Subject: Tracked bomb disposal robot for police squads

Hello,

We supply equipment to police bomb squads. They need a remote-controlled tracked robot with a gripping arm, to go up to a suspect object while people stay back. We expect to build 50 a year.

It has to drive down coach aisles 480 mm wide and deal with an object to either side. It must also climb service stairs of 40 degrees with 200 mm risers, and keep up with a brisk walk, say 7 km/h. Two people lift it out of a van, so we ask for 68 kg without the carried tool. It works outdoors in rain and dust.

The arm should hold 8 kg up to 1 m ahead of the robot's front edge, and lift 15 kg off the floor close in front. It should grip anything from a wire to a 100 mm pipe. If power or radio fails, everything must stop and the arm must keep hold of its load.

The arm also carries the squads' own certified tool: 600 mm long, 35 mm wide, 2.7 kg with its side unit, held by two M5 cross bolts. We need a carrier for it and a view along it. No firing gear is part of this job. The operator must also see ahead, behind, at the gripper and in any direction of choice, and hear and speak. Accessories clip to MIL-STD-1913 rails.

Power is 24 V, to suit the squads' chargers, with 2 hours of normal work per charge and charging in place. The robot is stored beside explosives, where lithium packs are banned.

We are a small machine shop with two fitters. We can pay for a mould only where we use a hundred or more of a piece each year, and for no large casting tools. Please aim at a build cost of about €30,000.

Regards,
Purchasing

**Design reasoning**

**Aisle, stairs and belt**

The aisle fixes the width. At the full 480 mm there is no room to steer, so I make the tracks 430 mm over their edges; the axle ends stand 1 mm further out on each side, 432 in all. That leaves 24 mm a side. It also puts the tyres' outer edges only 197 mm from the middle, and this will limit what the arm may hold out sideways.

On the stairs the nosings lie 200 / sin 40° = 311 mm apart. Outer axles 648 mm apart keep the flat run of track on two nosings at all times. With only two wheels a side, a nosing in mid-span would push the soft belt up, so a third wheel goes in the middle.

With the tool, 8 kg in the jaws and two 2 kg weights on the rear bar I count on 89 kg. The climb takes 89 × 9.81 × sin 40° = 561 N, or 281 N a side. At the belt's radius of 114.5 mm that is 32 N m, before losses. Each side gets a 500 W gearmotor of 17 N m and 250 rpm, with a chain from 15 to 20 teeth: 22 N m continuous, 50 peak, and 8.1 km/h. Stairs are therefore short work, above the continuous rating. Two in-line motors won't fit across the 260 mm inside the hull, so they are right-angle units that lie along it.

A toothed belt would need a special carcass. I buy an endless belt with a ribbed grip face, mould the tread onto it and drive it by friction. The peak torque is 437 N at the belt, and I estimate that one wet wheel passes 390 N, so a second chain drives the middle wheel too. The front axle slides 7 mm each way to tension the track. Guide lugs on both edges keep the belt on the tyres.

Tracks (100 a year), wheels and tyres (300 each) and lugs (3,200) earn their moulds. Wheels and lugs are glass-filled PA6. Nearly everything else we make is milled, turned or laser-cut. A cast hull is ruled out by its tool, so the hull is one bent strip of 3 mm 5052 between two 5 mm sides, welded and coated.

**Where the arm stands**

A robot 912 mm long can't turn in the aisle, so the arm needs a turret. In the middle of the hull, the turret would need 1,456 mm of arm to put a load 1 m ahead of the tracks. I set it 255 mm forward, where 1,303 mm to the middle of the jaws reaches 1.10 m ahead. The load's lever about the front axle is the same either way, and the middle of the hull stays free for the battery.

The arm is a 419 mm lower link, a 505 mm forearm and the claw. A motor at the elbow would add weight for the shoulder to lift. Instead both motors hang under the turret, and a chain inside the lower link, on two equal sprockets, takes the elbow's drive up. The chain also carries the forearm's moment straight back to the turret, so the two drives share the load.

Stretched out with 8 kg and the tool, the shoulder drive lifts about 21.5 kg at 0.419 m, 88 N m, plus 9 for the link itself. The elbow drive sees 8 × 9.81 × 0.884 = 69 N m, plus about 45 for forearm, claw and tool. That is 97 and some 115 N m.

Strain-wave reducers would be neat, but at a guessed €1,500 a joint three of them eat 15% of the cost aim. I use a 5 N m planetary motor, a worm stage of 30:1 and a spur stage of 41:13. At 44% efficiency this gives about 205 N m at 12 degrees a second. The two cheeks are alike, one turned half round, so one set of programs serves both, and the wrist uses the same worm and wheel.

The worm is hardened 42CrMo4 on a bought aluminium-bronze wheel. At 205 N m its thrust is 65 / 0.030 = 2.2 kN, taken by a thrust bearing for each direction. The spur gears are case-hardened 16MnCr5. I estimate 1,600 MPa on their flanks at full rating, or 2,320 with shocks, which is more than they bear for ever. For 100,000 turns of the pinion they bear 2,400, and the elbow's 115 N m makes 1,740 with shocks; they suit short duty, not continuous running.

I limit the elbow to 120 N m for its chain's sake. On a pitch radius of 28.2 mm that is a pull of 4.3 kN, against the 35 kN at which the chain breaks.

The wrist gives 45 N m, and 8 kg at 379 mm takes 30 plus the claw's own few. With 15 kg the claw must point well down, which is how it picks from the floor.

The link halves are milled from 6061 and closed round the chain, with a dowel and a diamond pin to keep their bearings in line. The forearm is a 40 mm square tube. Its worst place is the hole for the camera post, where the wall is down to 2.5 mm: about 80 N m gives 20 MPa, or some 60 at the hole's edge, where 6061-T6 bears 240 at yield and about 95 in fatigue.

The turret turns on a four-point thin-section bearing under the deck. Its worm gearmotor gives 8 × 124/18 × 0.95 = 52 N m. With the arm out and loaded, that slews it on slopes of up to about 14 degrees.

**Claw, tool and eyes**

Fingers on simple pivots would squeeze a pipe out. Each finger rides on a parallelogram, so the jaws stay parallel, and one screw moves both through toggles. They open to 116 mm between the pads. Holding 15 kg by friction of 0.5 takes 147 N a jaw; at its current limit the drive gives 220 N with the jaws shut, the self-locking screw then holds it, and the board caps each jaw at 250. The claw rolls without end, with its grip motor inside the spindle and a slip ring behind.

The tool lies in a cradle clamped to the forearm, with a camera and pointer above it. A pan-and-tilt zoom camera stands on the same forearm. Three more cameras look ahead, behind and at the jaws.

**Battery, cables and closing the hull**

With lithium barred, the choice is nickel-metal hydride or lead-acid. The first would save some 4 kg but costs several times as much. The cost aim decides for lead-acid: 24 V, 18 Ah, 11 kg, low in the hull, where its weight also steadies the robot.

The arm's six cables run side by side along the hull wall, cross under the arm motors in a covered duct and rise at the turret's axis. The motors pass 3 mm above the cover. Behind the shoulder a loop of 410 mm serves a way of 375.

The fitters build axles, link, cheeks, wrist and the claw's spindle as units on the bench. Hull, axles, drives and tracks come first. The deck, with turret and lower link on it, then goes on with no lead joined to the hull; the cables are laid through the battery's opening. Forearm, claw, camera head and cradle follow. Fuses sit under their own lid, so the deck stays on when one is changed.

**Against the brief**

*Met:* the aisle, at 432 mm, with the turret turning 102 degrees to either side; speed, 8.1 km/h; jaw opening, 116 mm, and a wire, as the upper pads shut onto the lower jaw; the tool carrier, with 36 mm between its plates; sound and the views, with the turret turning for the 15 degrees that the zoom camera's pan leaves out, and the forearm tilting for what its tilt does; 24 V and charging in place. Whether the hull's one vent clears the battery's gas during a charge must be calculated before release.

*Met:* the rails. On a bare dovetail an accessory whose clamp needs a cross slot wouldn't fit, so slots 5.23 mm wide and 3 mm deep are milled across both rails, 10.01 mm apart. The heads of the rails' screws lie 0.5 mm below them.

*Missed:* mass. Without the rear weights, which go on once the robot is out of the van, the pieces add up to about 74 kg against 68, and the track motors' catalogue weight of 3.4 kg looks light for their power, so it may grow. The dearer battery would win back some 4 of the 6 kg, not all. So the battery must lift out by hand before the robot does, which leaves 74 − 11 = 63 kg, and the track motors must be weighed before they are ordered, as the pair may grow by less than 5 kg. Whether the battery may be lifted separately is a question to the buyer, still open. Its hatch is screwed down and carries the electronics, so a place for these that lets the battery past has still to be worked out.

*Not yet shown, even with the rear weights on:* 8 kg at 1 m ahead. The arm reaches and the shoulder bears it, but the elbow's 115 of 120 N m rests on estimated weights. Forearm, claw and tool must be weighed and, if heavier, the chain worked out for a higher limit. At full stretch the robot without weights is on the point of tipping. The controller then holds 8 kg to 1,000 mm from the turret's axis, 0.8 m ahead of the tracks, and to 600 mm when slewed past 45 degrees. Up to 6 kg may go the whole way ahead, which keeps the centre of mass at least 30 mm behind the front axle. Two steel weights of 2 kg, dropped over the rear bar by hand, let 8 kg go as far. Friction alone might let them jump off on the stairs, so each has a knob whose tip sits 5 mm deep in a hole in the bar. They hang 669 mm behind that axle and count for 4 × 669 = 2,676 kg mm, against 2 × 1,234 = 2,468 for the load's two further kilograms, so the 30 mm stay.

The controller allows this once the operator has entered the weights, and up to 30 degrees of slew. There arm and load, 21.6 kg m at full stretch, draw the centre of mass 21.6 × sin 30° / 89 = 0.12 m sideways, of the 0.197 m to the tyres' edge. Slewed further, the limits without weights hold.

*Not shown either:* 15 kg close in front, allowed out to 650 mm from the turret's axis with the claw pointing down. The margin is thin: with the forearm level, the elbow needs 15 × 9.81 × 0.505 = 74 N m for the load and some 42 for the arm and tool, of its 120, so the same weighing decides.

*Missed in part:* holding on when power fails. Losing the radio also cuts every drive and sets the brakes. Tracks, shoulder, elbow and wrist have spring brakes, and turret and grip lock themselves. On the stairs each track's brake must hold 32 × 15/20 / 12 = 2 N m, which its maker has to confirm. The claw's roll has neither, so an off-centre load may turn it. Its motor must be one with a spring brake. On the motor's own shaft 0.03 N m is enough, as 0.03 × 231 × 36/17 = 15 N m at the claw, but the motor fills its pocket to the rear wall, so room for the brake has to be found in the claw.

*To be tested:* motor heat, grip and balance on the stairs, with the rear weights and without, and above all the first 200 mm riser, which stands higher than the front axle at 132 mm, so the cleats must climb its face; rain and dust, against which there are gaskets and shaft seals; and 2 hours' running, which allows 216 W on average by the battery's rating, and less in practice, as lead-acid gives less when it is emptied this fast. The friction that the riser takes, the balance over the nosings and the average power need their sums first; a shortfall calls for higher front wheels, another arm pose or a larger battery.

*Not costed:* the €30,000; the parts list must be priced. The worm drives, alike cheeks, bought belt and lead-acid battery serve it.

I also accept some nuisances. The deck is both latched and screwed, so it opens slowly. A locking screw must come out before the antenna folds. The rear weights hang 10 mm above the fuse lid, so they must come off before a fuse is changed. One fault I don't accept: the camera head can touch the cradle at the upper end of the cradle's tilt, so the cradle's stop slot must be shortened or the head's post lengthened.

The model that follows doesn't yet have the lift-out battery, the roll's brake or the shorter slot or longer post. All three changes must be in place before its release.

design.py (build123d, millimetres) builds the pieces and their assembly, and ends with product, the parts list, where each made piece names the folder of its shop programs. Its other words: bodies: what moves as one, the first standing still; joins: how the copies of a body hold; joints: a tree, each at 0 in the pose drawn; stops: copies that meet at the end of a range; loops: pins that close a linkage; couples: gears, screws, belts and cables; rolls: how it runs on the floor; cables: drawn only; order: each copy with the way it comes from, and how far; show: about six seconds of the product at work; along: threaded on before the wire is fixed; yearly: how many are made in a year; spec: the ratings, loads, sizes and flows of such a product; drives: what moves each axis; tools: tool points with their payload; tolerances: datums, sizes and fits that matter, by piece. Part 1 of 6:

FILE: design.py
"""Tracked bomb disposal robot: six wheels in two tracks, a turret arm with a claw, a tool cradle and a camera head."""
import math
from functools import cache

from build123d import *


# Running gear
WIDTH = 430
TRACK_W, BELT_T, CARCASS_T, BELT_RIBS = 68, 6, 3, 7  # ribs inside the belt, to each cleat
TRACK_X = (WIDTH - TRACK_W) / 2
CLEATS, CLEAT_H, CLEAT_FOOT, CLEAT_TOP = 32, 13, 34, 24
LUG_X, LUG_H, FIRST_LUG = 23.5, 46, -16  # screw from the track's middle; height; degrees up the front wheel
TYRE_R, TYRE_W, RIM_R, SPOKES = 113, 32, 99, 6
WHEEL_WALL, HUB_ROOF, HUB_RIBS, HUB_CORNER, LUG_FACE, LUG_HOLE = 3.5, 21.5, 4, 2.3, 7, 15.5
TRACK_BITE = 0.3  # the belt's ribs sink into the tyres at 450 N in each run
TAKE_UP, DRAW_FLANGE, DRAW_FLAT, DRAW_LUG = 7, 10, 43.5, 8  # each front axle slides this far both ways, for 28 mm of track
AXLE_Z = TYRE_R + BELT_T + CLEAT_H
CHAIN_06B = dict(pitch=9.525, roller=6.35, inside=5.72, width=12, plate=8.2, tooth=5.3)  # ISO 606
CHAIN_520 = dict(pitch=15.875, roller=10.16, inside=6.35, width=17, plate=14.6, tooth=5.8)  # ISO 10190
SHOE, SHOE_R, SHOE_SCREWS = (28, 14, 37.6), 40, (-14, 14)  # the chains' tensioners
AXLE_PITCH = 34 * CHAIN_06B["pitch"]
AXLES_Y = (-AXLE_PITCH, 0, AXLE_PITCH)
AXLE_TEETH, MOTOR_TEETH = 20, 15
CARRIER_D, CARRIER_PCD = 52, 64
SPROCKET_Z, SPROCKET_L, AXLE_HEX = (-33.8, -48.8), 15, 17  # the two chains, from the hull's side
HEX_PLAY, AXLE_HEX_PLAY = 0.04, 0.16  # across the flats; set screws take up the play of the axles' sprockets
FLAT_BAND = 0.012  # plus or minus, on each flat of the arm's hexagons
HEX_OVER = 0.04  # the arm's bought hubs are broached 0 to 0.08 over size, and drawn at the middle of that band
AXLE_SHOE = (224, -34)  # the crest of the long chain's shoe, from the rear axle
WHEEL_KEY, LINCH_Z = 47, 76.3  # along the axle
DRIVE_Y, DRIVE_X, DRIVE_BOLTS = AXLE_PITCH - 145, 64, 48

# Hull and deck
HULL_W, HULL_L, HULL_BOTTOM, HULL_TOP = 270, 750, 56, 208
KNEE_Z, KNEE_RUN = 110, 30
SIDE_T, BELLY_T, BELLY_BEND = 5, 3, 5
FLOOR = HULL_BOTTOM + BELLY_T
DECK_UNDER, DECK_TOP, DECK_LIP = 210, 216, 204
LATCH_X, LATCH_Z, KEEPER_IN = 100, 172, 6
LATCH_HOLES = [(x, z) for x in (-16, 16) for z in (-21, 14)]
KEEPER_HOLES = (-14, 14)
EYE_Z, EYE_BOLTS = 173, 38  # the driving camera
EYE_D, EYE_BREAK = 40.5, 0.5  # the front camera's window, with a broken edge
HANDLE_Z, HANDLE_H, HANDLE_X, LOOP_X, LOOP_OUT = 134, 22, 70, 57, 19
RAIL_X, RAIL_FRONT, RAIL_L, RAIL_W, RAIL_H = 114.5, -333, 400, 21.2, 19
RAIL_HOLES = (40, 200, 360)
RAIL_SLOT_W, RAIL_SLOT_PITCH, RAIL_SLOT_DEEP = 5.23, 10.01, 3  # MIL-STD-1913
DECK_SCREW_Y, DECK_GASKET = 240, 3
BOX_W, BOX_L, BOX_H, BOX_Y, BOX_T = 180, 316, 40, 28, 2
BOX_POST, HATCH_RIM = 10, 4
HATCH_INSETS = dict(rim=(2.5, 0), opening=(5.7, 20.3), plug=(6, 20), well=(9, 17))  # from the box's outline, and corner radius
SWITCH_AT, VENT_AT = (95, 315), (-75, 315)
FUSE_WAY, FUSE_WAY_AT, FUSE_SEAL, FUSE_LID_T = (70, 44), (27, 296), 5, 3  # the opening over the fuses
DUCT_X, DUCT_W, DUCT_H, DUCT_COVER_X, DUCT_COVER_T = (-116, -4), 38, 7.5, (-80, -25), 6  # cable way under the arm's motors
LOOM = {"elbow": 5, "wrist": 6, "claw": 7, "head": 4.5, "turret": 4, "shoulder": 5}  # the arm's cables as they lie side by side
HULL_CLIPS = [(70, 153.5), (-90, 153.5)]
CLIP_T, CLIP_EYES = 1.4, {"Loom clip": (34, 7.4, 23), "Cable clip": (19, 7.4, 16), "Lead clip": (7.8, 7.8, 10)}  # width, height, and from the screw
LATCHING_H, LATCHING_EARS, LATCHING_OUTLET = 18, [(-12, 0), (12, 0)], (11, 0, 27)  # the inner plugs and their sockets
BOX_GLANDS, STOP_AT, CHARGE_AT = [(-70, 164), (-70, 81), (-70, 11)], (-62, -102), (-62, 21)
DECK_WAY = (-45, 150)  # cable way between hull and deck box
JOINT_BOARD, JOINT_AT, WRIST_DRIVER_AT = (112, 60), (18, -87), (27, -20)
CONTROL_BOARD, CONTROL_AT, BOARD_EDGE, BOARD_LIFT = (90, 90), (27, 62), 4, 6
# Sockets, from a board's or a unit's middle with y toward the robot's front, and how they are turned
BRIDGES, CAMERAS = {"grip": -33, "roll": -11, "pan": 11, "tilt": 33}, ("front", "rear", "claw", "tool", "zoom")
OUTPUTS = ("contactor", "left brake", "right brake", "arm brakes", "lamps", "pointer")
JOINT_PLUGS = {"24 V in": (-50, -15), "joint bus": (50, 13, 90), "roll index": (14, 24), **{f"{name} motor": (x + 2.9, -23) for name, x in BRIDGES.items()},
               **{f"{name} encoder": (14 * k - 42, 24) for k, name in enumerate(BRIDGES)}}
CONTROL_PLUGS = {"battery": (-39, -29), "stop switch": (-29, -38), "bus": (39, 24, 90), "radio": (-16, 22), "video": (-16, 30), "microphone": (26, 38),
                 "shoulder angle": (39, -15, 90), "elbow angle": (39, -3, 90), "wrist angle": (39, 9, 90),
                 **{name: (9.5 * k - 16, -38) for k, name in enumerate(OUTPUTS)}, **{f"{name} camera": (11.5 * k - 34, 38) for k, name in enumerate(CAMERAS)}}
RADIO_PLUGS = {"whip": (-28, -18), "video antenna": (-28, 18), "video in": (-8, 18), "data": (10, 18), "speaker": (28, 18)}
DRIVER_PLUGS = {"driver supply": (-21, 14), "driver bus": (21, 14), "wrist motor": (-21, -14), "wrist encoder": (-7, -14), "turret motor": (7, -14), "turret encoder": (21, -14)}
JUNCTION_H, JUNCTION_SCREWS, JUNCTION_PORTS = 14, [(-14, -3), (14, -3)], [(-12, 6), (-6, -5), (0, 6), (6, -5), (12, 6)]
RADIO_AT, SPEAKER_AT, MAST_AT, WHIP_AT, POST_AT = (27, 147), (-20, 240), (41, 250), (124, 285), (-127, 355)
MAST_H, POLE_TOP, MAST_KNOBS, MAST_WINDOW = 161, 402, (113, 153), (122, 146)
POST_H, POST_LOCK, ANTENNA_OUT, ANTENNA_FOOT, ANTENNA_CLAMP, ANTENNA_TOP = 118, -13, 40, 340, 402, 576
BAR_Y, BAR_Z, BAR_L, BAR_D, BAR_POST_X = 345, 265, 230, 22, 13
WEIGHT_X, WEIGHT_L, WEIGHT_OUT, WEIGHT_KNOB = 47, 50, 50, 50  # the weights on the rear bar, between its posts and the main switch
WEIGHT_LOCK = 5  # how deep their knobs' tips sit in the bar
BATTERY, BATTERY_Y, TRAY_T, TRAY_H = (150, 250, 125), 17, 2, 36
PLATE_TOP, PLATE_SCREWS = 168, (0, 55, 110)  # the motor plates
DRIVERS_AT, CONTACTOR_AT, FUSE_AT, SWITCH_SOCKET_AT = [(-32, 200), (32, 200)], (-41, 296), (13, 296), (46, 296)
FUSE_BODY, FUSE_STUDS, CONTACTOR_STUDS = (32, 54, 16), [(-8, -15), (-8, 15)], (24, 28)

# Turret and shoulder
TURRET_Y, TURRET_D, TURRET_TOP = -255, 206, 230
SLEW_BORE, SLEW_OD, SLEW_W, SLEW_PCD, RING_PCD = 150, 176, 13, 190, 132
SLEW_Z = DECK_UNDER - SLEW_W
MODULE, RING_TEETH, TURRET_TEETH, RING_Z, RING_FACE, RING_PILOT = 1.5, 124, 18, 178, 12, 42
TURRET_PINION_ANGLE, TURRET_PLATE_Z = 115, 171
TURRET_RANGE, TURRET_STOP_R, TURRET_NOSE = (-102, 102), 82, (127, 103)  # two pins meet the flanks of a nose, at these angles
TURRET_PILLARS = [(-38, 18), (40, 18), (-40, -19)]  # from the pinion
SHOULDER_Z, CHEEK_R, CHEEK_IN, CHEEK_SEAM, CHEEK_OUT = 320, 47, 23, 35, 75
CHEEK_DROP = SHOULDER_Z - TURRET_TOP
CASE_FLOOR, CASE_SCREWS, CASE_DOWELS = 67.8, [(-41.5, -21.5), (41.5, -21.5), (-13.5, -84.5), (40, -82)], [(42, -33), (42, -72)]
CHEEK_FEET, CHEEK_DOWELS, SENSOR_WAY = (-7, 5, 17), [(-42.5, 27), (30, 27)], (25, 37)
CASE_SLIP = 4.02  # the case's holes slip over the cheek's dowels
CASE_BUSH, LINK_PLAY = 67.2, 0.1  # the bushes stand proud of the case's floor; end play between the two retainers
RETAINER_T, RETAINER_SCREWS = 2, [(k * s, t) for k in (-1, 1) for s, t in ((30, -9), (18, 26))]
STRIP_T, STRIP_HOLES = -27, (-20, 20)  # the LED strips
# Spur stage, case-hardened: at 205 N m the roots carry 430 MPa and the flanks 1600 (2320 with shocks); for 100,000 turns of the pinion they bear 2400 (ISO 6336)
ARM_MODULE, GEAR_TEETH, PINION_TEETH, SHIFT, GEAR_Z, GEAR_FACE, HEX = 2, 41, 13, 0.3, 49, 18, 21
# Worm stage, with line contact: 540 MPa on the flanks at the shoulder's rating, where the bronze bears 660
WHEEL_TEETH, WHEEL_FACE, WHEEL_OD, WHEEL_HEX, WORM_PD, WORM_HALF, WORM_W = 30, 13, 65, 16, 20, 13, 42
WORM_LEAD, WORM_CENTRES = math.pi * ARM_MODULE, (WORM_PD + ARM_MODULE * WHEEL_TEETH) / 2
PINION_S = 9.5
PINION_T = -math.sqrt((ARM_MODULE * (GEAR_TEETH + PINION_TEETH) / 2) ** 2 - PINION_S ** 2)
WORM_S = PINION_S - WORM_CENTRES
WORM_COLLAR = CHEEK_DROP + PINION_T  # from the mesh to the worm's large thrust bearing
WORM_MOTOR = WORM_COLLAR + TURRET_TOP - RING_Z - RING_FACE  # to its motor's face
WORM_BEARING = WORM_MOTOR - 8  # and to the far side of its radial bearing
THRUST_SEAT, THRUST_DEEP = 30.3, 9  # for a 51103 bearing
THRUST_UP, THRUST_H, STEADY_L, STEADY_FLOOR, STEADY_SCREWS, WORM_KEYWAY = 14, 5, 9, 31.8, (-7.3, 7.3), 15
STEADY_UP = THRUST_UP + THRUST_H + 0.2  # with the worm's end play
SENSOR_BORE = 30
SENSOR_SEAT = SENSOR_BORE - 0.05  # with a gap for the glue
FLANGE_D, FLANGE_T, FLANGE_PCD = 64, 7, 48
FLANGE_SLIP = 8.03  # the holes that slip over a flange's dowels

# Arm. Its pieces are drawn from the side: x along the link, y up, z toward the robot's right.
ELBOW_TEETH, ELBOW_SHOE = 11, (74, -15)  # and the crest of the chain's shoe
LINK_L, LINK_ANGLE, LINK_HALF, ELBOW_R, CHAIN_ROOM = 419, 150, 22, 43, 36.3
LINK_SCREWS_X, BUMPER_X, CLIPS_X, OIL_PLUG = range(40, 380, 54), 74, (175, 337), (232, 0)
LINK_DOWELS, PIN_SINK = [(-41.5, 0), (LINK_L - 39, 0)], 2  # the diamond pin's collar is sunk in the left half
LINK_PANEL, LINK_PANEL_R, LINK_PANEL_DEEP = (110, 0), (17, 8.5), 1  # a tapering recess that ends round the oil plug
FOREARM_L, FOREARM_ANGLE, TUBE, TUBE_WALL, TUBE_START, TUBE_T = 505, 12, 40, 3, 102, 36  # the tube lies in line with the wrist's worm
SOCKET, SOCKET_DEPTHS = 35, (52, 33)  # both ends of the tube are broached to size
SOCKET_BOX, SOCKET_BOX_H, SOCKET_BOX_WALL, TUBE_WINDOW = (243, 342), 26, 5, (251, 291, 24)  # on the tube's left side
HARNESS_INLETS, CLAW_OUTLET = {"wrist": (296, 0), "claw": (324, 40)}, (266, -32)  # along the forearm, and how far the plug is turned up
FORK_R, FORK_OUT, FORK_END, FORK_CLIP = 42, 45, 165, (159, 24)
FORK_SCREWS = [(s, TUBE_T + t) for s in (108, 148) for t in (-11, 11)]
WRIST_BACK, WRIST_FRONT, WRIST_UNDER, WRIST_R, WRIST_PCD = 42, 40, 39, 37, 38
WHEEL_ROOM, WHEEL_ROOM_AT, CAP_PIN = 70, (0, -2.2), 34  # off centre, so that the throated wheel passes its worm
SPIGOT_SCREWS = [(-54, WORM_CENTRES + t) for t in (-11.5, 11.5)]
WRIST_SHIM, WRIST_PLAY = 0.5, 0.1  # shims are picked for 0.05 to 0.15 of end play
WRIST_LID_SCREWS = [(35, 19), (-36, 19), (24, 56), (-34, 56)]
BAND_T, BAND_W, BAND_SCREWS = 1, (-8, 16), [(17, -4), (17, 12)]
CORNERS = [(a, b) for a in (-13.5, 13.5) for b in (-13.5, 13.5)]  # screws round the wrist's worm
SENSOR_EARS = [(-28, 0), (28, 0)]

# Claw
CLAW_ANGLE, CLAW_X, CLAW_HALF, CLAW_NOSE = -21, 46, 23, 117
STAY_END, STAY_Z = (108, -33), 38
CLAW_COVER_SCREWS = [(-27, -8), (21, 28), (110, 34), (104, -24)]
NOSE_SCREWS = [(v, w) for v in (-22, 22) for w in (-12, 15)]  # clear of the spindle's flange
ROLL_TEETH, ROLL_PINION_TEETH, ROLL_FACE, ROLL_GEAR_U, ROLL_MOTOR_U = 36, 17, 8, 82, 55  # module 1
ROLL_HUB, ROLL_KEYWAY, ROLL_FOOT, ROLL_FOOT_SCREWS = 20, 18, (21, 7.5), (9, 17)  # the pinion's hub, and the foot of its motor's bracket
ROLL_V = -(ROLL_TEETH + ROLL_PINION_TEETH) / 2
SLIP_RING_U, CLAW_WAY, INDEX_U, INDEX_SCREW = 47, (83, -31), 52, (67, 3)
PALM_U, PALM_HALF, PALM_SLOT = 128, 14.6, 8.6
PALM_SCREWS = [(v, w) for v in (-16, 16) for w in (-4.5, 4.5)]
INNER_PIVOT, OUTER_PIVOT, FINGER_LINK, FINGER_ANGLE, FINGER_OPEN = (148, 16), (138, 35), 85, 38.5, 82
TOGGLE_AT, TOGGLE_L, NUT_PIN, GRIP_PITCH, GRIP_PCD = 32, 40, 11, 1.25, 16
JAW_U, JAW_V, JAW_L, JAW_W, FINGER_T = 340, 30, 78, 28, 8
JAW_SCREWS, FINGER_HOLES = [(7, 18), (12, 7)], [(275, 67), (305, 57)]
JAW_PAD, JAW_GROOVE = (55, 5, 8), 4
LINK_AXLE_D = 10
GRIP_YOKE, GRIP_YOKE_W, GRIP_YOKE_LEG, GRIP_YOKE_SCREW = (223, 231), 12, 4, 133  # it carries the tip of the grip screw
GRIP_YOKE_PLAY = 0.14  # of its legs in the palm's grooves
SHELF_SCREWS, CLAW_CAMERA = [(134, 9), (151, 9)], (146, 14, -39)
CAMERA_FEET, CAMERA_PLUG = (20, 32), 14

# Tool cradle and camera head, on the forearm
CRADLE_PIVOT, CRADLE_W, CRADLE_HALF, CRADLE_TILT, CRADLE_STOP = (222, 4), 75, 22, (-18, 2), 25
CRADLE_UNDER, CRADLE_STEP, CRADLE_BED, CRADLE_TOP, CRADLE_FRONT = 63, 85, 88, 121, 482
CRADLE_SCREWS = [(118, 68), (167, 68), (292, 71), (343, 73), (275, 88), (275, 107), (298, 88), (298, 107), (417, 92), (455, 92), (455, 114)]
CLAMP_SCREWS = [(s, w) for s in (-11, 11) for w in (-25.5, 25.5)]
HOOP_S, HOOP_SCREWS, TOOL_BOLTS, LUG_SCREWS, LUG_W = 472, (-17.5, 17.5), [(150, 106), (162, 106)], (-14, 14), 64
CRADLE_RISE, SADDLE_SCREW = 268, (10, -24)
POD_SCREWS, SIGHT_SCREWS = [(72, 72), (88, 88)], (103, 114)
SIGHT_S, SIGHT_CAMERA, SIGHT_POINTER = 206, 249, 206
PAN_S, PAN_T, PAN_W, PAN_POST_S, PAN_BOX_L, TILT_BOX_L, TILT_W = 154, 135, -4, 130, 112, 148, -18
MOTOR_BOX_END, MOTOR_BOX_H, HUB_BOSS, HUB_H, HUB_PCD, YOKE_T = 26, 32, 7, 14.5, 20, 8
HEAD_MOTOR_HOLES = [(x, y) for x in (-24, 9) for y in (-9, 9)]
PAN_RANGE, TILT_RANGE, HEAD_STOP_R, HEAD_STOP = (-172.5, 172.5), (-47.5, 77.5), 23, 220  # pins meet at both ends
LEAD_POST_AT, LEAD_POST_H, TILT_CLIP_AT = (-79, 0), 70, (-79, -16)  # the two ends of the pan's service loop
HEAD_L, HEAD_H, HEAD_W, HEAD_PLATE = 80, 64, 60, 11
HEAD_SCREWS = [(x, y) for x in (-35, 35) for y in (-27, 27)]

CLEAR = {2.5: 2.9, 3: 3.4, 4: 4.5, 5: 5.5, 6: 6.6, 8: 9, 10: 11, 16: 16.5}
PITCH = {2.5: 0.45, 3: 0.5, 4: 0.7, 5: 0.8, 6: 1, 8: 1.25, 10: 1.5, 12: 1.5, 16: 2}
KEYWAYS = {8: (2.04, 5), 10: (3.04, 6.4), 15: (5.04, 9.8), 20: (6.04, 12.8)}  # DIN 6885 by bore: width D10, and top from the axis
N7, K6 = -0.02, 0.012  # bearing seats in housings and on shafts
TIGHT = -0.03  # holes for pressed pins and shafts, and P9 keyseats
CAP_HEAD = {2.5: 4.5, 3: 5.5, 4: 7, 5: 8.5, 6: 10, 8: 13}
AL, SHEET, HARD_AL = "aluminium 6061-T6", "aluminium 5052-H32", "aluminium 7075-T6"
STEEL, ALLOY, CASE_STEEL = "steel C45", "alloy steel 42CrMo4", "case-hardening steel 16MnCr5"
STAINLESS, BRONZE = "stainless steel 303", "phosphor bronze"
BLACK, POWDER, GOLD = "#25262d anodised aluminium", "#232427 paint", "#c9a640 anodised aluminium"
CUT = Mode.SUBTRACT
BELOW, ABOVE = (Align.CENTER, Align.CENTER, Align.MAX), (Align.CENTER, Align.CENTER, Align.MIN)
PIECES = {}


def made(name, material, finish, **more):
    """Lists a piece that the shop makes."""
    PIECES[name] = {"folder": name.lower().replace(" ", "_"), "material": material, "finish": finish, **more}
    return cache


def bought(name, sold_as, material, finish, grams, **more):
    """Lists a unit that is bought."""
    PIECES[name] = {"bought": sold_as, "material": material, "finish": finish, "grams": grams, **more}
    return cache


def polar(radius, degrees, centre=(0, 0)):
    return centre[0] + radius * math.cos(math.radians(degrees)), centre[1] + radius * math.sin(math.radians(degrees))


def ring(diameter, count, start=0, centre=(0, 0)):
    return [polar(diameter / 2, start + 360 * k / count, centre) for k in range(count)]


def grid(a, b, centre=(0, 0)):
    return [(centre[0] + i * a / 2, centre[1] + j * b / 2) for i in (-1, 1) for j in (-1, 1)]


def spots(side, level, points=((0, 0),)):
    """Places on the face that looks toward side, with z out of it. The points give the other two coordinates, in the order x, y, z."""
    k = "XYZ".index(side[1])
    out = [float(side[0] + "1") * (i == k) for i in range(3)]
    return [Plane((*p[:k], level, *p[k:]), x_dir=(0, 1, 0) if k == 0 else (1, 0, 0), z_dir=out).location for p in points]


def threads(places, d, depth, male=False, pitch=None):
    return [{"male": male, "d": d, "pitch": pitch or PITCH[d], "from": list(p.position), "to": list((p * Pos(0, 0, -depth)).position)} for p in places]


def outline(*points):
    """A face through the corners (x, y) or (x, y, corner radius)."""
    edges, ends = [], []
    for before, here, after in zip(points[-1:] + points[:-1], points, points[1:] + points[:1]):
        p, radius = Vector(*here[:2]), here[2] if len(here) > 2 else 0
        a, b = (Vector(*before[:2]) - p).normalized(), (Vector(*after[:2]) - p).normalized()
        half = math.acos(max(-1, min(1, a.dot(b)))) / 2
        ends.append((p + a * (radius / math.tan(half)), p + b * (radius / math.tan(half))))
        if radius:
            edges.append(Edge.make_three_point_arc(ends[-1][0], p + (a + b).normalized() * (radius / math.sin(half) - radius), ends[-1][1]))
    edges += [Edge.make_line(p[1], q[0]) for p, q in zip(ends, ends[1:] + ends[:1]) if (p[1] - q[0]).length > 1e-6]
    face = Face(Wire(edges))
    return face if face.normal_at().Z > 0 else -face


def lobe(a, ra, b, rb):
    """The face round two circles."""
    way = math.degrees(math.atan2(b[1] - a[1], b[0] - a[0]))
    side = math.degrees(math.acos((ra - rb) / math.dist(a, b)))
    with BuildSketch(mode=Mode.PRIVATE) as sketch:
        with BuildLine():
            first = ThreePointArc(polar(ra, way + side, a), polar(ra, way + 180, a), polar(ra, way - side, a))
            second = ThreePointArc(polar(rb, way - side, b), polar(rb, way, b), polar(rb, way + side, b))
            Line(first @ 1, second @ 0)
            Line(second @ 1, first @ 0)
        make_face()
    return sketch.face()


def slab(face, start, end, along="Z", mode=Mode.ADD):
    """Extrudes a sketch along an axis; the sketch's x and y are the other two, in the order x, y, z."""
    way, plane = {"X": ((1, 0, 0), Plane.YZ), "Y": ((0, 1, 0), Plane.XZ), "Z": ((0, 0, 1), Plane.XY)}[along]
    extrude(Pos(Vector(way) * start) * plane.location * face, end - start, dir=way, mode=mode)


def oblong(x0, x1, y0, y1, r=0):
    return outline((x0, y0, r), (x1, y0, r), (x1, y1, r), (x0, y1, r))


def block(x0, x1, y0, y1, z0, z1, r=0, mode=Mode.ADD):
    slab(oblong(x0, x1, y0, y1, r), z0, z1, mode=mode)


def turned(*profile, edge=0.5, at=Location(), mode=Mode.ADD):
    """Revolves the corners (diameter, z) about z; square outer corners get a lead-in chamfer."""
    points, corners = [Vector(d / 2, z) for d, z in profile], []
    sense = sum(p.cross(q).Z for p, q in zip(points, points[1:] + points[:1]))
    for before, p, after in zip(points[-1:] + points[:-1], points, points[1:] + points[:1]):
        a, b = before - p, after - p
        if edge and p.X and abs(a.dot(b)) < 1e-6 and b.cross(a).Z * sense > 0 and min(a.length, b.length) > 2.8 * edge:
            corners += [p + a.normalized() * edge, p + b.normalized() * edge]
        else:
            corners.append(p)
    revolve(at * Plane.XZ.location * outline(*[(p.X, p.Y) for p in corners]), Axis.Z.located(at), mode=mode)


def stepped(start, *steps, bore=0, **how):
    """A turned shaft from start: each step is (diameter, z at its end)."""
    ends = [start] + [z for _, z in steps]
    turned((bore, start), *[(d, z) for (d, _), *pair in zip(steps, ends, ends[1:]) for z in pair], (bore, ends[-1]), **how)


def bosses(places, d, height):
    with Locations(*places):
        Cylinder(d / 2, height, align=ABOVE)


def holes(places, d, depth):
    with Locations(*places):
        Cylinder(d / 2, depth, align=BELOW, mode=CUT)


def seats(places, d, depth, lead=0.5):
    """Bores with a lead-in."""
    holes(places, d, depth)
    with Locations(*places):
        Cone(d / 2, d / 2 + lead, lead, align=BELOW, mode=CUT)


def counterbores(places, screw, depth, sink):
    holes(places, CLEAR[screw], depth)
    holes(places, CAP_HEAD[screw] + 0.5, sink)


def countersinks(places, screw, depth):
    seats(places, CLEAR[screw], depth, (2.24 * screw - CLEAR[screw]) / 2)  # for ISO 10642


def slot(at, width, travel, z0, z1):
    """A hole that is drawn out along x, so far both ways."""
    slab(lobe((at[0] - travel, at[1]), width / 2, (at[0] + travel, at[1]), width / 2), z0, z1, mode=CUT)


def key_seat(d, z, width, length, depth):
    """DIN 6885 keyseat on the +x side of a shaft."""
    radius, straight = (width + TIGHT) / 2, (length - width) / 2
    slab(lobe((0, z - straight), radius, (0, z + straight), radius), d / 2 - depth, d / 2, "X", CUT)


def keyway(bore, z0, z1):
    """DIN 6885 keyway on the +x side of a bore."""
    width, top = KEYWAYS[bore]
    block(0, top, -width / 2, width / 2, z0, z1, mode=CUT)


def hexagon(flats):
    return outline(*ring(flats / math.cos(math.pi / 6), 6))


def involute(module, teeth, shift=0.0, backlash=0.1, helix=0.0):
    """The outline of a 20 degree gear, with a tooth on +x."""
    pressure, pitch = math.radians(20), module * teeth / 2 / math.cos(math.radians(helix))
    base, tip, root = pitch * math.cos(pressure), pitch + module * (1 + shift), pitch - module * (1.25 - shift)
    unrolled = lambda r: math.tan(math.acos(base / r)) - math.acos(base / r)
    thick = math.pi * pitch / teeth + 2 * shift * module * math.tan(pressure) - backlash
    half = lambda r: math.degrees(thick / 2 / pitch + unrolled(pitch) - unrolled(max(r, base)))
    low, step, edges = max(base, root), 360 / teeth, []
    for k in range(teeth):
        at = lambda r, side: polar(r, k * step + side * half(r))
        for side in (-1, 1):
            edges.append(Edge.make_three_point_arc(at(low, side), at((low + tip) / 2, side), at(tip, side)))
            if root < base:
                edges.append(Edge.make_line(at(root, side), at(low, side)))
        edges.append(Edge.make_three_point_arc(at(tip, -1), at(tip, 0), at(tip, 1)))
        edges.append(Edge.make_three_point_arc(at(root, 1), polar(root, (k + 0.5) * step), polar(root, (k + 1) * step - half(root))))
    return Face(Wire(edges))


def in_mesh(teeth, phase, toward, mate):
    """How far a gear's mate, which lies in the direction toward, is turned to mesh with it."""
    return toward + 180 + ((toward - phase) * teeth + 180) / mate


def pitch_radius(chain, teeth):
    return chain["pitch"] / 2 / math.sin(math.pi / teeth)


def chain_wraps(chain, first, second, centres, *shoes):
    """A chain runs clockwise round a sprocket at the origin, one on +x, and any shoe (centre, radius, negative outside the loop).
    For each: its centre and radius, and the angles at which the chain comes and goes."""
    rounds = [((0, 0), pitch_radius(chain, first)), ((centres, 0), pitch_radius(chain, second)), *shoes]
    goes = [math.degrees(math.atan2(b[1] - a[1], b[0] - a[0]) + math.acos((ra - rb) / math.dist(a, b))) for (a, ra), (b, rb) in zip(rounds, rounds[1:] + rounds[:1])]
    return [(centre, r, end + (start - end) % math.copysign(360, r), end) for (centre, r), start, end in zip(rounds, goes[-1:] + goes[:-1], goes)]


def chain_edges(run, out=0):
    """The arcs and straights of a chain's line, or of a line so far outside it."""
    arcs = [Edge.make_three_point_arc(*[polar(r + out, a, centre) for a in (start, (start + end) / 2, end)]) for centre, r, start, end in chain_wraps(*run)]
    return [edge for arc, after in zip(arcs, arcs[1:] + arcs[:1]) for edge in (arc, Edge.make_line(arc @ 1, after @ 0))]


def chain_pins(run):
    """One pin stands at the top of the first sprocket; the last straight has the slack."""
    (chain, *teeth), wraps, edges = run[:3], chain_wraps(*run), chain_edges(run)
    links = [edge.length / chain["pitch"] for edge in edges]
    links[0], links[2] = [(start - end) * count / 360 for (_, _, start, end), count in zip(wraps, teeth)]
    links[-1] += round(sum(links)) - sum(links)
    pins, passed = [], (90 - wraps[0][2]) * teeth[0] / 360 - 1e-6
    for edge, count in zip(edges, links):
        pins += [tuple(edge @ ((k - passed) / count))[:2] for k in range(math.ceil(passed), math.ceil(passed + count))]
        passed += count
    return pins


def second_phase(run):
    """How far a chain's second sprocket is turned."""
    x, y = max(chain_pins(run))
    return math.degrees(math.atan2(y, x - run[3]))


MOTOR_CHAIN = (CHAIN_06B, AXLE_TEETH, MOTOR_TEETH, AXLE_PITCH - DRIVE_Y)
AXLE_CHAIN = (CHAIN_06B, AXLE_TEETH, AXLE_TEETH, AXLE_PITCH, ((AXLE_SHOE[0], AXLE_SHOE[1] + SHOE_R), SHOE_R + CHAIN_06B["plate"] / 2))
ELBOW_CHAIN = (CHAIN_520, ELBOW_TEETH, ELBOW_TEETH, LINK_L, ((ELBOW_SHOE[0], ELBOW_SHOE[1] - SHOE_R), -SHOE_R - CHAIN_520["plate"] / 2))


# ---------------------------------------------------------------- Hull

HULL_LINE = [(-HULL_L / 2, HULL_TOP), (-HULL_L / 2, KNEE_Z), (KNEE_RUN - HULL_L / 2, HULL_BOTTOM),
             (HULL_L / 2 - KNEE_RUN, HULL_BOTTOM), (HULL_L / 2, KNEE_Z), (HULL_L / 2, HULL_TOP)]
TRAY_X, TRAY_Y = BATTERY[0] / 2 + 2 * TRAY_T, BATTERY[1] / 2 + 2 * TRAY_T
TRAY_STRIPS = [([(-a, TRAY_H), (-a, 0), (a, 0), (a, TRAY_H)], along, 2 * TRAY_T - b, b - 2 * TRAY_T) for a, b, along in ((TRAY_X, TRAY_Y, "Y"), (TRAY_Y, TRAY_X, "X"))]
BOX_STRIPS = [([(a, 0), (a, BOX_H), (-a, BOX_H), (-a, 0)], along, 2 * BOX_T - b, b - 2 * BOX_T) for a, b, along in ((BOX_W / 2, BOX_L / 2, "Y"), (BOX_L / 2, BOX_W / 2, "X"))]
LATCHES = [Rot(0, 0, turn) * place for turn in (0, 180) for place in spots("-Y", -HULL_L / 2, [(-LATCH_X, LATCH_Z), (LATCH_X, LATCH_Z)])]
KEEPER_SPOTS = spots("+Y", DECK_TOP - LATCH_Z, [(x, -KEEPER_IN) for x in KEEPER_HOLES])
BOX_FEET = grid(BOX_W - 2 * BOX_T - BOX_POST, BOX_L - 2 * BOX_T - BOX_POST, (0, BOX_Y))
PLATE_FEET = [(x, DRIVE_Y + y) for x in (-DRIVE_X - 5, DRIVE_X + 5) for y in PLATE_SCREWS]
SHOE_FEET = [(k * (HULL_W / 2 + SPROCKET_Z[0] + x), AXLE_PITCH - AXLE_SHOE[0]) for k in (-1, 1) for x in SHOE_SCREWS]
TURRET_PINION = polar(MODULE * (RING_TEETH + TURRET_TEETH) / 2, TURRET_PINION_ANGLE, (0, TURRET_Y))
PILLAR_FEET = [(TURRET_PINION[0] + x, TURRET_PINION[1] + y) for x, y in TURRET_PILLARS]
RAIL_FEET = [(x, RAIL_FRONT + y) for x in (-RAIL_X, RAIL_X) for y in RAIL_HOLES]
DRAW_SCREWS = grid(42, 70)  # of the front carriers
DECK_SCREWS = [(-RAIL_X, DECK_SCREW_Y), (RAIL_X, DECK_SCREW_Y)]
STAND_FEET = [(x, BAR_Y + y) for x in (-BAR_POST_X, BAR_POST_X) for y in (-8, 8)] + [(MAST_AT[0] + x, MAST_AT[1]) for x in (-8, 8)]
DUCT_SCREWS = [(x, TURRET_Y + y) for x in (DUCT_COVER_X[0] + 8, DUCT_COVER_X[1] - 8) for y in (-DUCT_W, DUCT_W)]
FUSE_LID_SCREWS = grid(FUSE_WAY[0] + 22, FUSE_WAY[1] - 8, FUSE_WAY_AT)
SWITCH_SOCKET = Pos(*SWITCH_SOCKET_AT, 4) * Rot(0, 0, -90)  # on the driver tray


def board_holes(size, centre=(0, 0)):
    return grid(size[0] - 2 * BOARD_EDGE, size[1] - 2 * BOARD_EDGE, centre)


BOARD_FEET = board_holes(CONTROL_BOARD, CONTROL_AT) + board_holes(JOINT_BOARD, JOINT_AT)
# Cased units stand on two ears, each with an M4 screw: where the unit is, and one of its ears.
EARS = {"Power driver": (DRIVERS_AT, (0, 42)), "Contactor": ([CONTACTOR_AT], (0, 29)), "Fuse holder": ([FUSE_AT], (0, 33)),
        "Radio": ([RADIO_AT], (46, 0)), "Wrist driver": ([WRIST_DRIVER_AT], (36, 0)), "Speaker": ([SPEAKER_AT], (32, 0))}


def ear_feet(*names):
    return [(x + k * EARS[name][1][0], y + k * EARS[name][1][1]) for name in names for x, y in EARS[name][0] for k in (-1, 1)]


def folded(line, thickness, radius):
    """The edge of a bent strip that lies to the left of a line of corners."""
    points = [Vector(*p) for p in line]
    ways = [(q - p).normalized() for p, q in zip(points, points[1:])]
    near, far = [], []
    for p, a, b in zip(points, ways[:1] + ways, ways + ways[-1:]):
        turn = a.cross(b).Z
        q = p + Vector(-(a + b).Y, (a + b).X) * (thickness / (1 + a.dot(b)))
        near.append((p.X, p.Y, bool(turn) * (radius + thickness * (turn > 0))))
        far.append((q.X, q.Y, bool(turn) * (radius + thickness * (turn < 0))))
    return outline(*near, *far[::-1])


def round_duct(out=0):
    return oblong(DUCT_X[0] - out, DUCT_X[1] + out, TURRET_Y - DUCT_W / 2 - out, TURRET_Y + DUCT_W / 2 + out, 3 + out)


@made("Hull belly", SHEET, POWDER)
def make_hull_belly():
    with BuildPart() as belly:
        slab(folded(HULL_LINE, BELLY_T, BELLY_BEND), SIDE_T - HULL_W / 2, HULL_W / 2 - SIDE_T, "X")
        seats(spots("-Y", -HULL_L / 2, [(0, EYE_Z)]), EYE_D, BELLY_T, EYE_BREAK)
        holes(spots("-Y", -HULL_L / 2, grid(EYE_BOLTS, EYE_BOLTS, (0, EYE_Z))), CLEAR[4], BELLY_T)
        holes(spots("-Y", -HULL_L / 2, [(-HANDLE_X, HANDLE_Z), (HANDLE_X, HANDLE_Z)]), CLEAR[6], BELLY_T)
        holes([latch * Pos(*p) for latch in LATCHES for p in LATCH_HOLES], CLEAR[4], BELLY_T)
        holes(spots("+Z", FLOOR, PLATE_FEET + SHOE_FEET), CLEAR[5], BELLY_T)
        slab(round_duct(), HULL_BOTTOM, FLOOR, mode=CUT)
        holes(spots("+Z", FLOOR, DUCT_SCREWS), CLEAR[4], BELLY_T)
    return belly.part


@made("Duct floor", SHEET, POWDER)
def make_duct_floor():
    with BuildPart() as floor:  # welded all round under the belly's slot
        slab(round_duct(8), 0, BELLY_T)
    return floor.part


@made("Duct cover", AL, BLACK)
def make_duct_cover():
    with BuildPart() as cover:  # shuts the cables in where the arm's motors sweep over them, 3 higher
        block(*DUCT_COVER_X, TURRET_Y - DUCT_W - 6, TURRET_Y + DUCT_W + 6, 0, DUCT_COVER_T, 4)
        block(*DUCT_COVER_X, TURRET_Y - DUCT_W / 2, TURRET_Y + DUCT_W / 2, 0, DUCT_H - BELLY_T, mode=CUT)
        holes(spots("-Z", 0, DUCT_SCREWS), 4, DUCT_COVER_T)
    return cover.part


@made("Hull side", SHEET, POWDER)
def make_hull_side():
    with BuildPart() as side:
        slab(outline(HULL_LINE[0], *[(*p, BELLY_BEND + BELLY_T) for p in HULL_LINE[1:-1]], HULL_LINE[-1]), 0, SIDE_T)
        slot((AXLES_Y[0], AXLE_Z), CARRIER_D + 0.4, TAKE_UP, 0, SIDE_T)
        holes(spots("+Z", SIDE_T, [(AXLES_Y[0] + y, AXLE_Z + z) for y, z in DRAW_SCREWS]), 5, SIDE_T)
        holes(spots("+Z", SIDE_T, HULL_CLIPS), 4, SIDE_T)
        for y in AXLES_Y[1:]:
            holes(spots("+Z", SIDE_T, [(y, AXLE_Z)]), CARRIER_D + 0.4, SIDE_T)
            holes(spots("+Z", SIDE_T, ring(CARRIER_PCD, 4, 45, (y, AXLE_Z))), 5, SIDE_T)
    return side.part


@made("Deck lug", AL, POWDER)
def make_deck_lug():
    with BuildPart() as lug:  # the deck stops on these, and leads the arm's moment into them
        block(-6.5, HULL_W / 2 - SIDE_T - RAIL_X, -10, 10, -16, 0)
        holes(spots("+Z", 0), 5, 16)
    return lug.part


@made("Draw lug", AL, POWDER)
def make_draw_lug():
    with BuildPart() as lug:  # the nut that tensions the track bears on it
        block(-15, 6, -10, 10, 0, DRAW_LUG)
        holes(spots("+Z", DRAW_LUG), CLEAR[6], DRAW_LUG)
    return lug.part


@made("Deck gasket", "foam", "black rubber")
def make_deck_gasket():
    with BuildPart() as gasket:  # closed-cell EPDM, squeezed by a third
        block(-HULL_W / 2, HULL_W / 2, -HULL_L / 2, HULL_L / 2, 0, DECK_GASKET, 3)
        block(SIDE_T - HULL_W / 2, HULL_W / 2 - SIDE_T, SIDE_T - HULL_L / 2, HULL_L / 2 - SIDE_T, 0, DECK_GASKET, 3, CUT)
    return gasket.part


def under_box(inset, radius):
    x, y = BOX_W / 2 - inset, BOX_L / 2 - inset
    return oblong(-x, x, BOX_Y - y, BOX_Y + y, radius)


def over_fuses(out, radius, longer=0):
    (x, y), a, b = FUSE_WAY_AT, FUSE_WAY[0] / 2 + out + longer, FUSE_WAY[1] / 2 + out
    return oblong(x - a, x + a, y - b, y + b, radius)


FUSE_REBATE = DECK_TOP - 2 * DECK_GASKET / 3


@made("Deck", AL, BLACK, threads=threads(spots("+Z", DECK_TOP, [VENT_AT]), 12, DECK_TOP - DECK_UNDER))
def make_deck():
    x, y, thick = HULL_W / 2 + 1, HULL_L / 2 + 1, DECK_TOP - DECK_UNDER
    top = lambda points: spots("+Z", DECK_TOP, points)
    with BuildPart() as deck:
        block(-x - 2.5, x + 2.5, -y - 2.5, y + 2.5, DECK_LIP, DECK_TOP, 5)
        fillet(deck.edges().group_by(Axis.Z)[-1], 2)
        block(-x, x, -y, y, DECK_LIP, DECK_UNDER, 3.2, CUT)  # the lip fits over the hull
        holes(top([(0, TURRET_Y)]), SLEW_OD - 8, thick)
        countersinks(top(ring(SLEW_PCD, 8, 22.5, (0, TURRET_Y))), 5, thick)
        slab(under_box(*HATCH_INSETS["opening"]), DECK_UNDER, DECK_TOP, mode=CUT)  # the battery comes out here
        slab(over_fuses(0, 7), DECK_UNDER, DECK_TOP, mode=CUT)
        slab(over_fuses(FUSE_SEAL, 7 + FUSE_SEAL), FUSE_REBATE, DECK_TOP, mode=CUT)
        holes(top(BOX_FEET + FUSE_LID_SCREWS + ear_feet("Speaker")) + [latch * p for latch in LATCHES for p in KEEPER_SPOTS], 4, thick)
        holes(top(RAIL_FEET), CLEAR[5], thick)
        countersinks(top(PILLAR_FEET + DECK_SCREWS), 5, thick)
        holes(top([SWITCH_AT]), 16.3, thick)
        holes(top([VENT_AT]), 12, thick)  # M12 x 1.5
        holes(top([WHIP_AT]), 10, thick)
        countersinks(spots("-Z", DECK_UNDER, STAND_FEET + [POST_AT]), 6, thick)
    return deck.part


@made("Fuse gasket", "foam", "black rubber")
def make_fuse_gasket():
    with BuildPart() as gasket:  # closed-cell EPDM, squeezed by a third
        slab(over_fuses(FUSE_SEAL - 0.5, 7 + FUSE_SEAL) - over_fuses(0, 7), 0, DECK_GASKET)
    return gasket.part


@made("Fuse lid", AL, BLACK)
def make_fuse_lid():
    with BuildPart() as lid:  # over the four fuses and the main switch's plug; no lead is tied to it
        slab(over_fuses(FUSE_SEAL + 3, 6, 9), 0, FUSE_LID_T)
        holes(spots("+Z", FUSE_LID_T, FUSE_LID_SCREWS), CLEAR[4], FUSE_LID_T)
    return lid.part


@made("Front handle", AL, BLACK)
def make_front_handle():
    half = [(78, 0), (78, 28, 4), (56, 28, 14), (40, 46, 14)]
    with BuildPart() as handle:
        slab(outline(*half, *[(-p[0], *p[1:]) for p in half[::-1]], (-48, 0), (-48, 18, 8), (-34, 34, 8), (34, 34, 8), (48, 18, 8), (48, 0)), -HANDLE_H / 2, HANDLE_H / 2)
        counterbores(spots("+Y", 28, [(-HANDLE_X, 0), (HANDLE_X, 0)]), 6, 28, 6)
        holes(spots("+Z", HANDLE_H / 2, [(-LOOP_X, LOOP_OUT), (LOOP_X, LOOP_OUT)]), 6, HANDLE_H)
    return handle.part


@made("Front camera case", AL, BLACK)
def make_front_camera_case():
    with BuildPart() as case:
        turned((8, -13), (46, -13), (46, -7), (64, -7), (64, 0), (40.1, 0), (40.1, -11), (8, -11))
        holes(spots("+Z", 0, grid(EYE_BOLTS, EYE_BOLTS)), 4, 7)
    return case.part


RAIL_HALF = [(RAIL_W / 2, 0), (RAIL_W / 2, 9), (7.8, 10), (7.8, 13.5), (RAIL_W / 2, 16.2), (7.8, RAIL_H)]  # MIL-STD-1913 dovetail
RAIL_SECTION = RAIL_HALF + [(-x, z) for x, z in RAIL_HALF[::-1]]


@made("Rail", "aluminium 6063-T6", "#8c919b anodised aluminium")
def make_rail():
    with BuildPart() as rail:
        slab(outline(*RAIL_SECTION), 0, RAIL_L, "Y")
        counterbores(spots("+Z", RAIL_H, [(0, y) for y in RAIL_HOLES]), 5, RAIL_H, 8.5)
        holes(spots("-Y", 0, [(0, 11)]), 5, 16)
        with Locations(*spots("+Z", RAIL_H, [(0, RAIL_L / 2 + k * RAIL_SLOT_PITCH) for k in range(-19, 20)])):
            Box(RAIL_W + 2, RAIL_SLOT_W, RAIL_SLOT_DEEP, align=BELOW, mode=CUT)
    return rail.part


@made("Rail stop", AL, BLACK)
def make_rail_stop():
    with BuildPart() as stop:
        block(-11, 11, -11, 11, 0, 6, 2)
        holes(spots("+Z", 6), CLEAR[5], 6)
    return stop.part


@made("Rear bar", AL, BLACK)
def make_rear_bar():
    end = BAR_L / 2
    with BuildPart() as bar:
        turned((0, -end), (BAR_D - 8, -end), (BAR_D, 4 - end), (BAR_D, end - 4), (BAR_D - 8, end), (0, end))
        holes(spots("+X", BAR_D / 2, [(0, -WEIGHT_X), (0, WEIGHT_X)]), CLEAR[6], WEIGHT_LOCK)  # for the weights' knobs
    return bar.part


@made("Bar post", AL, BLACK)
def make_bar_post():
    drop = DECK_TOP - BAR_Z
    with BuildPart() as post:
        slab(outline((-17, drop), (17, drop), (17, 19, 12), (-17, 19, 12)), -7, 7)
        seats(spots("+Z", 7), BAR_D + 0.1, 14)
        holes(spots("-Y", drop, [(-8, 0), (8, 0)]), 6, 16)
        holes(spots("+Y", 19), 5, 10)
    return post.part


@made("Rear weight", STEEL, "zinc steel")
def make_rear_weight():
    half, seat = WEIGHT_L / 2, BAR_D / 2 + 0.05
    with BuildPart() as weight:  # 2 kg; it drops over the rear bar, and its slot widens downward to lead it on
        slab(oblong(-WEIGHT_OUT, WEIGHT_OUT, -36, 26, 6), -half, half, "X")
        slab(lobe((0, 0), seat, (0, -50), seat + 2), -half, half, "X", CUT)
        holes(spots("+Y", WEIGHT_OUT), 6, WEIGHT_OUT)
        holes(spots("+Y", WEIGHT_OUT), CLEAR[6], 25)
    return weight.part


@made("Deck box", SHEET, POWDER)
def make_deck_box():
    top = lambda points: spots("+Z", BOX_H, [(a, b - BOX_Y) for a, b in points])
    with BuildPart() as box:
        for line, along, start, end in BOX_STRIPS:
            slab(folded(line, BOX_T, BOX_T), start, end, along)
        holes(top(BOX_FEET), CLEAR[4], BOX_T)
        holes(top(BOX_GLANDS), 12.3, BOX_T)
        holes(top([STOP_AT]) + spots("-Y", -BOX_L / 2, [CHARGE_AT]), 16.3, BOX_T)
    return box.part


@made("Box post", AL, POWDER)
def make_box_post():
    with BuildPart() as post:  # welded in, it shuts a corner of the box
        Box(BOX_POST, BOX_POST, BOX_H - BOX_T, align=ABOVE)
        fillet(post.edges().group_by(Axis.Z)[-1], BOX_T)
        holes(spots("-Z", 0), CLEAR[4], BOX_H)
    return post.part


@made("Box gasket", "foam", "black rubber")
def make_box_gasket():
    with BuildPart() as gasket:  # closed-cell EPDM, squeezed by a third
        slab(under_box(-4, 4) - under_box(*HATCH_INSETS["rim"]), 0, 1.5 * HATCH_RIM)
    return gasket.part


@made("Battery hatch", AL, "aluminium")
def make_battery_hatch():
    thick, floor = DECK_TOP - DECK_UNDER, lambda points: spots("+Z", 0, points)
    with BuildPart() as hatch:  # it carries the boards, and is unplugged only to renew the battery
        slab(under_box(*HATCH_INSETS["plug"]), -thick, 0)
        slab(under_box(*HATCH_INSETS["rim"]) - under_box(*HATCH_INSETS["well"]), 0, HATCH_RIM)
        holes(spots("+Z", HATCH_RIM, BOX_FEET), CLEAR[4], HATCH_RIM)
        holes(floor([DECK_WAY]), 30, thick)
        holes(floor(BOARD_FEET), 3, thick)
        holes(floor(ear_feet("Radio", "Wrist driver")), 4, thick)
        holes(floor([(0, BATTERY_Y)]), 6, thick)
    return hatch.part


@made("Battery tray", SHEET, POWDER)
def make_battery_tray():
    with BuildPart() as tray:
        for line, along, start, end in TRAY_STRIPS:
            slab(folded(line, TRAY_T, TRAY_T), start, end, along)
    return tray.part


@made("Motor plate", AL, "aluminium")
def make_motor_plate():
    low, high = FLOOR - AXLE_Z, PLATE_TOP - AXLE_Z
    with BuildPart() as plate:
        block(-32, 120, low, high, 0, 10)
        block(42, 108, low + 20, high - 20, 0, 10, 10, CUT)
        slot((0, 0), 34, 2, 0, 10)
        for at in grid(DRIVE_BOLTS, DRIVE_BOLTS):  # slots tension the chain; a spanner reaches the bolts from above, beside it
            slot(at, CLEAR[5], 2, 0, 10)
        holes(spots("-Y", low, [(x, 5) for x in PLATE_SCREWS]) + spots("+Y", high, [(x, 5) for x in PLATE_SCREWS]), 5, 14)
    return plate.part


@made("Driver tray", SHEET, "aluminium")
def make_driver_tray():
    with BuildPart() as tray:  # leads the drivers' heat through the motor plates into the hull
        block(-DRIVE_X - 10, DRIVE_X + 10, DRIVE_Y - 30, DRIVE_Y + 160, 0, 4, 4)
        holes(spots("+Z", 4, PLATE_FEET), CLEAR[5], 4)
        holes(spots("+Z", 4, ear_feet("Power driver", "Contactor", "Fuse holder")), 4, 4)
        holes([SWITCH_SOCKET * Pos(*p) for p in LATCHING_EARS], 3, 4)
    return tray.part


def board(size):
    with BuildPart() as card:
        block(-size[0] / 2, size[0] / 2, -size[1] / 2, size[1] / 2, 0, 1.6)
        holes(spots("+Z", 1.6, board_holes(size)), 3.2, 1.6)
    return card.part

@made("Control board", "FR4", "green plastic")
def make_control_board():
    return board(CONTROL_BOARD)


@made("Joint board", "FR4", "green plastic")
def make_joint_board():
    return board(JOINT_BOARD)


# ---------------------------------------------------------------- Mast and antenna bracket

MAST_SCREWS, MAST_PLATE_SCREWS = spots("-Y", -14, [(x, MAST_H - 6) for x in (-11, 11)]), spots("-X", -42, [(y, 1) for y in (-12, 24)])  # for accessories


@made("Mast socket", AL, BLACK)
def make_mast_socket():
    with BuildPart() as socket:
        block(-15, 15, -14, 14, 0, MAST_H)
        holes(spots("+Z", MAST_H), 18, 76)
        slab(lobe((0, MAST_WINDOW[0]), 5.5, (0, MAST_WINDOW[1]), 5.5), -14, 14, "Y", CUT)
        holes(spots("-X", -15, [(0, z) for z in MAST_KNOBS]), 6, 8)
        holes(MAST_SCREWS, 3, 8.5)
        holes(spots("-Z", 0, [(-8, 0), (8, 0)]), 6, 16)
    return socket.part


@made("Mast pole", AL, BLACK)
def make_mast_pole():
    with BuildPart() as pole:
        stepped(-90, (17.9, 0))
        holes(spots("+Z", 0), 6, 16)
    return pole.part


@made("Mast plate", AL, BLACK)
def make_mast_plate():
    feet = [(-22, y - 20) for y in CAMERA_FEET]
    with BuildPart() as plate:
        slab(outline((14, 6), (-42, 6), (-42, -12, 8), (-24, -12, 18), (-14.5, 0, 10.5), (14, 0)), -22, 40, "Y")
        countersinks(spots("+Z", 6), 6, 6)
        holes(spots("+Z", 6, feet), CLEAR[4], 6)
        holes(spots("-Z", -12, feet), 8, 12)
        holes(MAST_PLATE_SCREWS, 3, 8.5)
    return plate.part


@made("Antenna post", AL, BLACK)
def make_antenna_post():
    with BuildPart() as post:
        block(-7, 7, -7, 7, 0, POST_H)
        holes(spots("-Z", 0), 6, 16)
        holes(spots("+X", 7, [(0, POST_H - 8)]), CLEAR[6], 14)
        holes(spots("+X", 7, [(0, POST_H - 8 + POST_LOCK)]), 5, 14)
    return post.part


@made("Antenna arm", AL, BLACK)
def make_antenna_arm():
    with BuildPart() as arm:
        slab(outline((-7, 7), (-ANTENNA_OUT - 11, 7), (-ANTENNA_OUT - 11, -5), (-27, -5, 3.2), (-27, -18), (-7, -18)), -8, 8, "Y")
        holes(spots("+X", -7, [(0, POST_LOCK)]), CLEAR[5], 20)  # this screw keeps the arm from turning on its knob
        holes(spots("+X", -7), 6, 16)
        holes(spots("+Z", 7, [(-ANTENNA_OUT, 0)]), 10.2, 12)
    return arm.part


@made("Antenna foot", AL, BLACK)
def make_antenna_foot():
    with BuildPart() as foot:
        slab(outline((-12, -12, 11), (12, -12, 11), (12, 21), (-12, 21)), 0, 12)
        holes(spots("+Z", 12), 10, 12)
        holes(spots("+Y", 21, [(-6, 6), (6, 6)]), 4, 9)
    return foot.part


@made("Antenna stud", ALLOY, "zinc steel", threads=threads(spots("+Z", 11), 10, 9, True, 1) + threads(spots("-Z", -27), 10, 8, True, 1))
def make_antenna_stud():
    with BuildPart() as stud:  # hollow, for the coaxial lead
        stepped(-27, (10, -7), (17, 0), (8.6, 2), (10, 11), bore=5)
    return stud.part


PIECES["Antenna foot"]["threads"] = threads(spots("+Z", 12), 10, 12, pitch=1)


@made("Antenna spine", AL, BLACK)
def make_antenna_spine():
    top = ANTENNA_CLAMP - ANTENNA_FOOT
    with BuildPart() as spine:
        block(-12, 12, 0, top + 11, 0, 6, 2)
        holes(spots("+Z", 6, [(x, y) for x in (-6, 6) for y in (6, top + 5)]), CLEAR[4], 6)
    return spine.part


@made("Antenna clamp", AL, BLACK)
def make_antenna_clamp():
    with BuildPart() as clamp:
        slab(outline((17, -17, 16), (17, 21, 4), (-17, 21, 4), (-17, 9, 2.2), (-26, 9), (-26, -7), (-16, -7, 2.2), (-9, -17, 10)), 0, 10)
        holes(spots("+Z", 10), 26, 10)
        block(-27, 0, -1.25, 1.25, 0, 10, mode=CUT)
        holes(spots("-Y", -7, [(-21.5, 5)]), CLEAR[4], 7)
        holes(spots("+Y", 9, [(-21.5, 5)]), 4, 9)
        holes(spots("+Y", 21, [(-6, 5), (6, 5)]), 4, 12)
    return clamp.part


# ---------------------------------------------------------------- Running gear

def carrier_body(flange, thick):
    """With seats for two 6004 bearings and a 25 x 42 x 7 seal."""
    turned((42 + N7, -18), (CARRIER_D, -18), (CARRIER_D, 0), (flange, 0), (flange, thick), (CARRIER_D, thick), (CARRIER_D, 20), (42 + N7, 20), (42 + N7, 1), (36, 1), (36, -6), (42 + N7, -6))


@made("Axle carrier", AL, BLACK)
def make_axle_carrier():
    with BuildPart() as carrier:
        carrier_body(76, 7)
        holes(spots("+Z", 7, ring(CARRIER_PCD, 4, 45)), CLEAR[5], 7)
    return carrier.part


DRAW_STUD = spots("-X", -DRAW_FLAT, [(0, DRAW_FLANGE / 2)])[0]


@made("Front carrier", AL, BLACK)
def make_front_carrier():
    with BuildPart() as carrier:  # its stud draws it forward to tension the track; the flange always covers the hull's slot
        carrier_body(100, DRAW_FLANGE)
        block(-60, -DRAW_FLAT, -50, 50, 0, DRAW_FLANGE, mode=CUT)
        for at in DRAW_SCREWS:
            slot(at, CLEAR[5], TAKE_UP, 0, DRAW_FLANGE)
        holes([DRAW_STUD], 5, 15)
    return carrier.part


def axle(sprockets):
    shoulder = SPROCKET_Z[0] + SPROCKET_L - CHAIN_06B["tooth"] / 2
    inner_end = shoulder - sprockets * SPROCKET_L - 0.5
    with BuildPart() as shaft:
        stepped(inner_end, (19.98, -19.3), (19, -18), (20 + K6, 13), (25, 23), (19.96, 81))  # with a DIN 471 groove
        key_seat(20, WHEEL_KEY, 6, 45, 3.5)
        if sprockets:
            flats(inner_end, shoulder, AXLE_HEX, AXLE_HEX_PLAY)
        holes(spots("+Y", 10, [(0, LINCH_Z)]), 4.6, 20)
    return shaft.part


@made("Front axle", STEEL, "zinc steel")
def make_front_axle():
    return axle(0)


@made("Axle", STEEL, "zinc steel")
def make_axle():
    return axle(1)


@made("Rear axle", STEEL, "zinc steel")
def make_rear_axle():
    return axle(2)


@cache
def wheel_moulding():
    half, web = TYRE_W / 2, WHEEL_WALL / 2
    section = outline((9.9, -23), (27.4, -23, 1), (28, -web, web), (RIM_R - WHEEL_WALL, -web, web), (RIM_R - 3.2, -half), (RIM_R - 0.3, -half), (RIM_R, 0),
                      (RIM_R - 0.3, half), (RIM_R - 3.2, half, 1.5), (RIM_R - WHEEL_WALL, web, web), (28, web, web), (27, 25, 3), (9.45, 25))
    rib = lambda height: Plane.YZ.location * outline((-1.4, 0), (1.4, 0), (1, height), (-1, height))
    with BuildPart() as pockets:  # they core the hub out between its ribs, with every corner rounded
        with BuildSketch(Plane.XY.offset(-23)):
            Circle(24.6 - HUB_CORNER)
            add(lobe((0, 0), 13.9 + HUB_CORNER, (8.8, 0), 8 + HUB_CORNER), mode=CUT)  # the hub's wall goes round the cored keyway
            with PolarLocations(20, HUB_RIBS, 180 / HUB_RIBS):  # between the spokes, so no thick crossing forms
                Rectangle(20, 2 + 2 * HUB_CORNER, mode=CUT)
            offset(amount=HUB_CORNER)
        extrude(amount=23 + HUB_ROOF, taper=0.5)
        fillet(pockets.edges().group_by(Axis.Z)[-1], web)
    with BuildPart() as wheel:
        revolve(Plane.XZ * section, Axis.Z)
        for k in range(SPOKES):
            for height in (13, -13):
                extrude(Rot(0, 0, 360 * k / SPOKES) * Pos(26, 0) * rib(height), RIM_R - 28, dir=(*polar(1, 360 * k / SPOKES), 0))
        add(pockets.part, mode=CUT)
        extrude(Pos(0, 0, -23) * oblong(0, 12.6, -2.8, 2.8, 1), 48, taper=0.5, mode=CUT)
        holes(spots("+Z", web, ring(96, SPOKES, 180 / SPOKES)), 24, WHEEL_WALL)
    return wheel.part


@made("Wheel", "PA6-GF30", "#34363a plastic")
def make_wheel():
    with BuildPart() as wheel:
        add(wheel_moulding())
        holes(spots("+Z", 25), 20, 48)
        keyway(20, -23, 25)
    return wheel.part
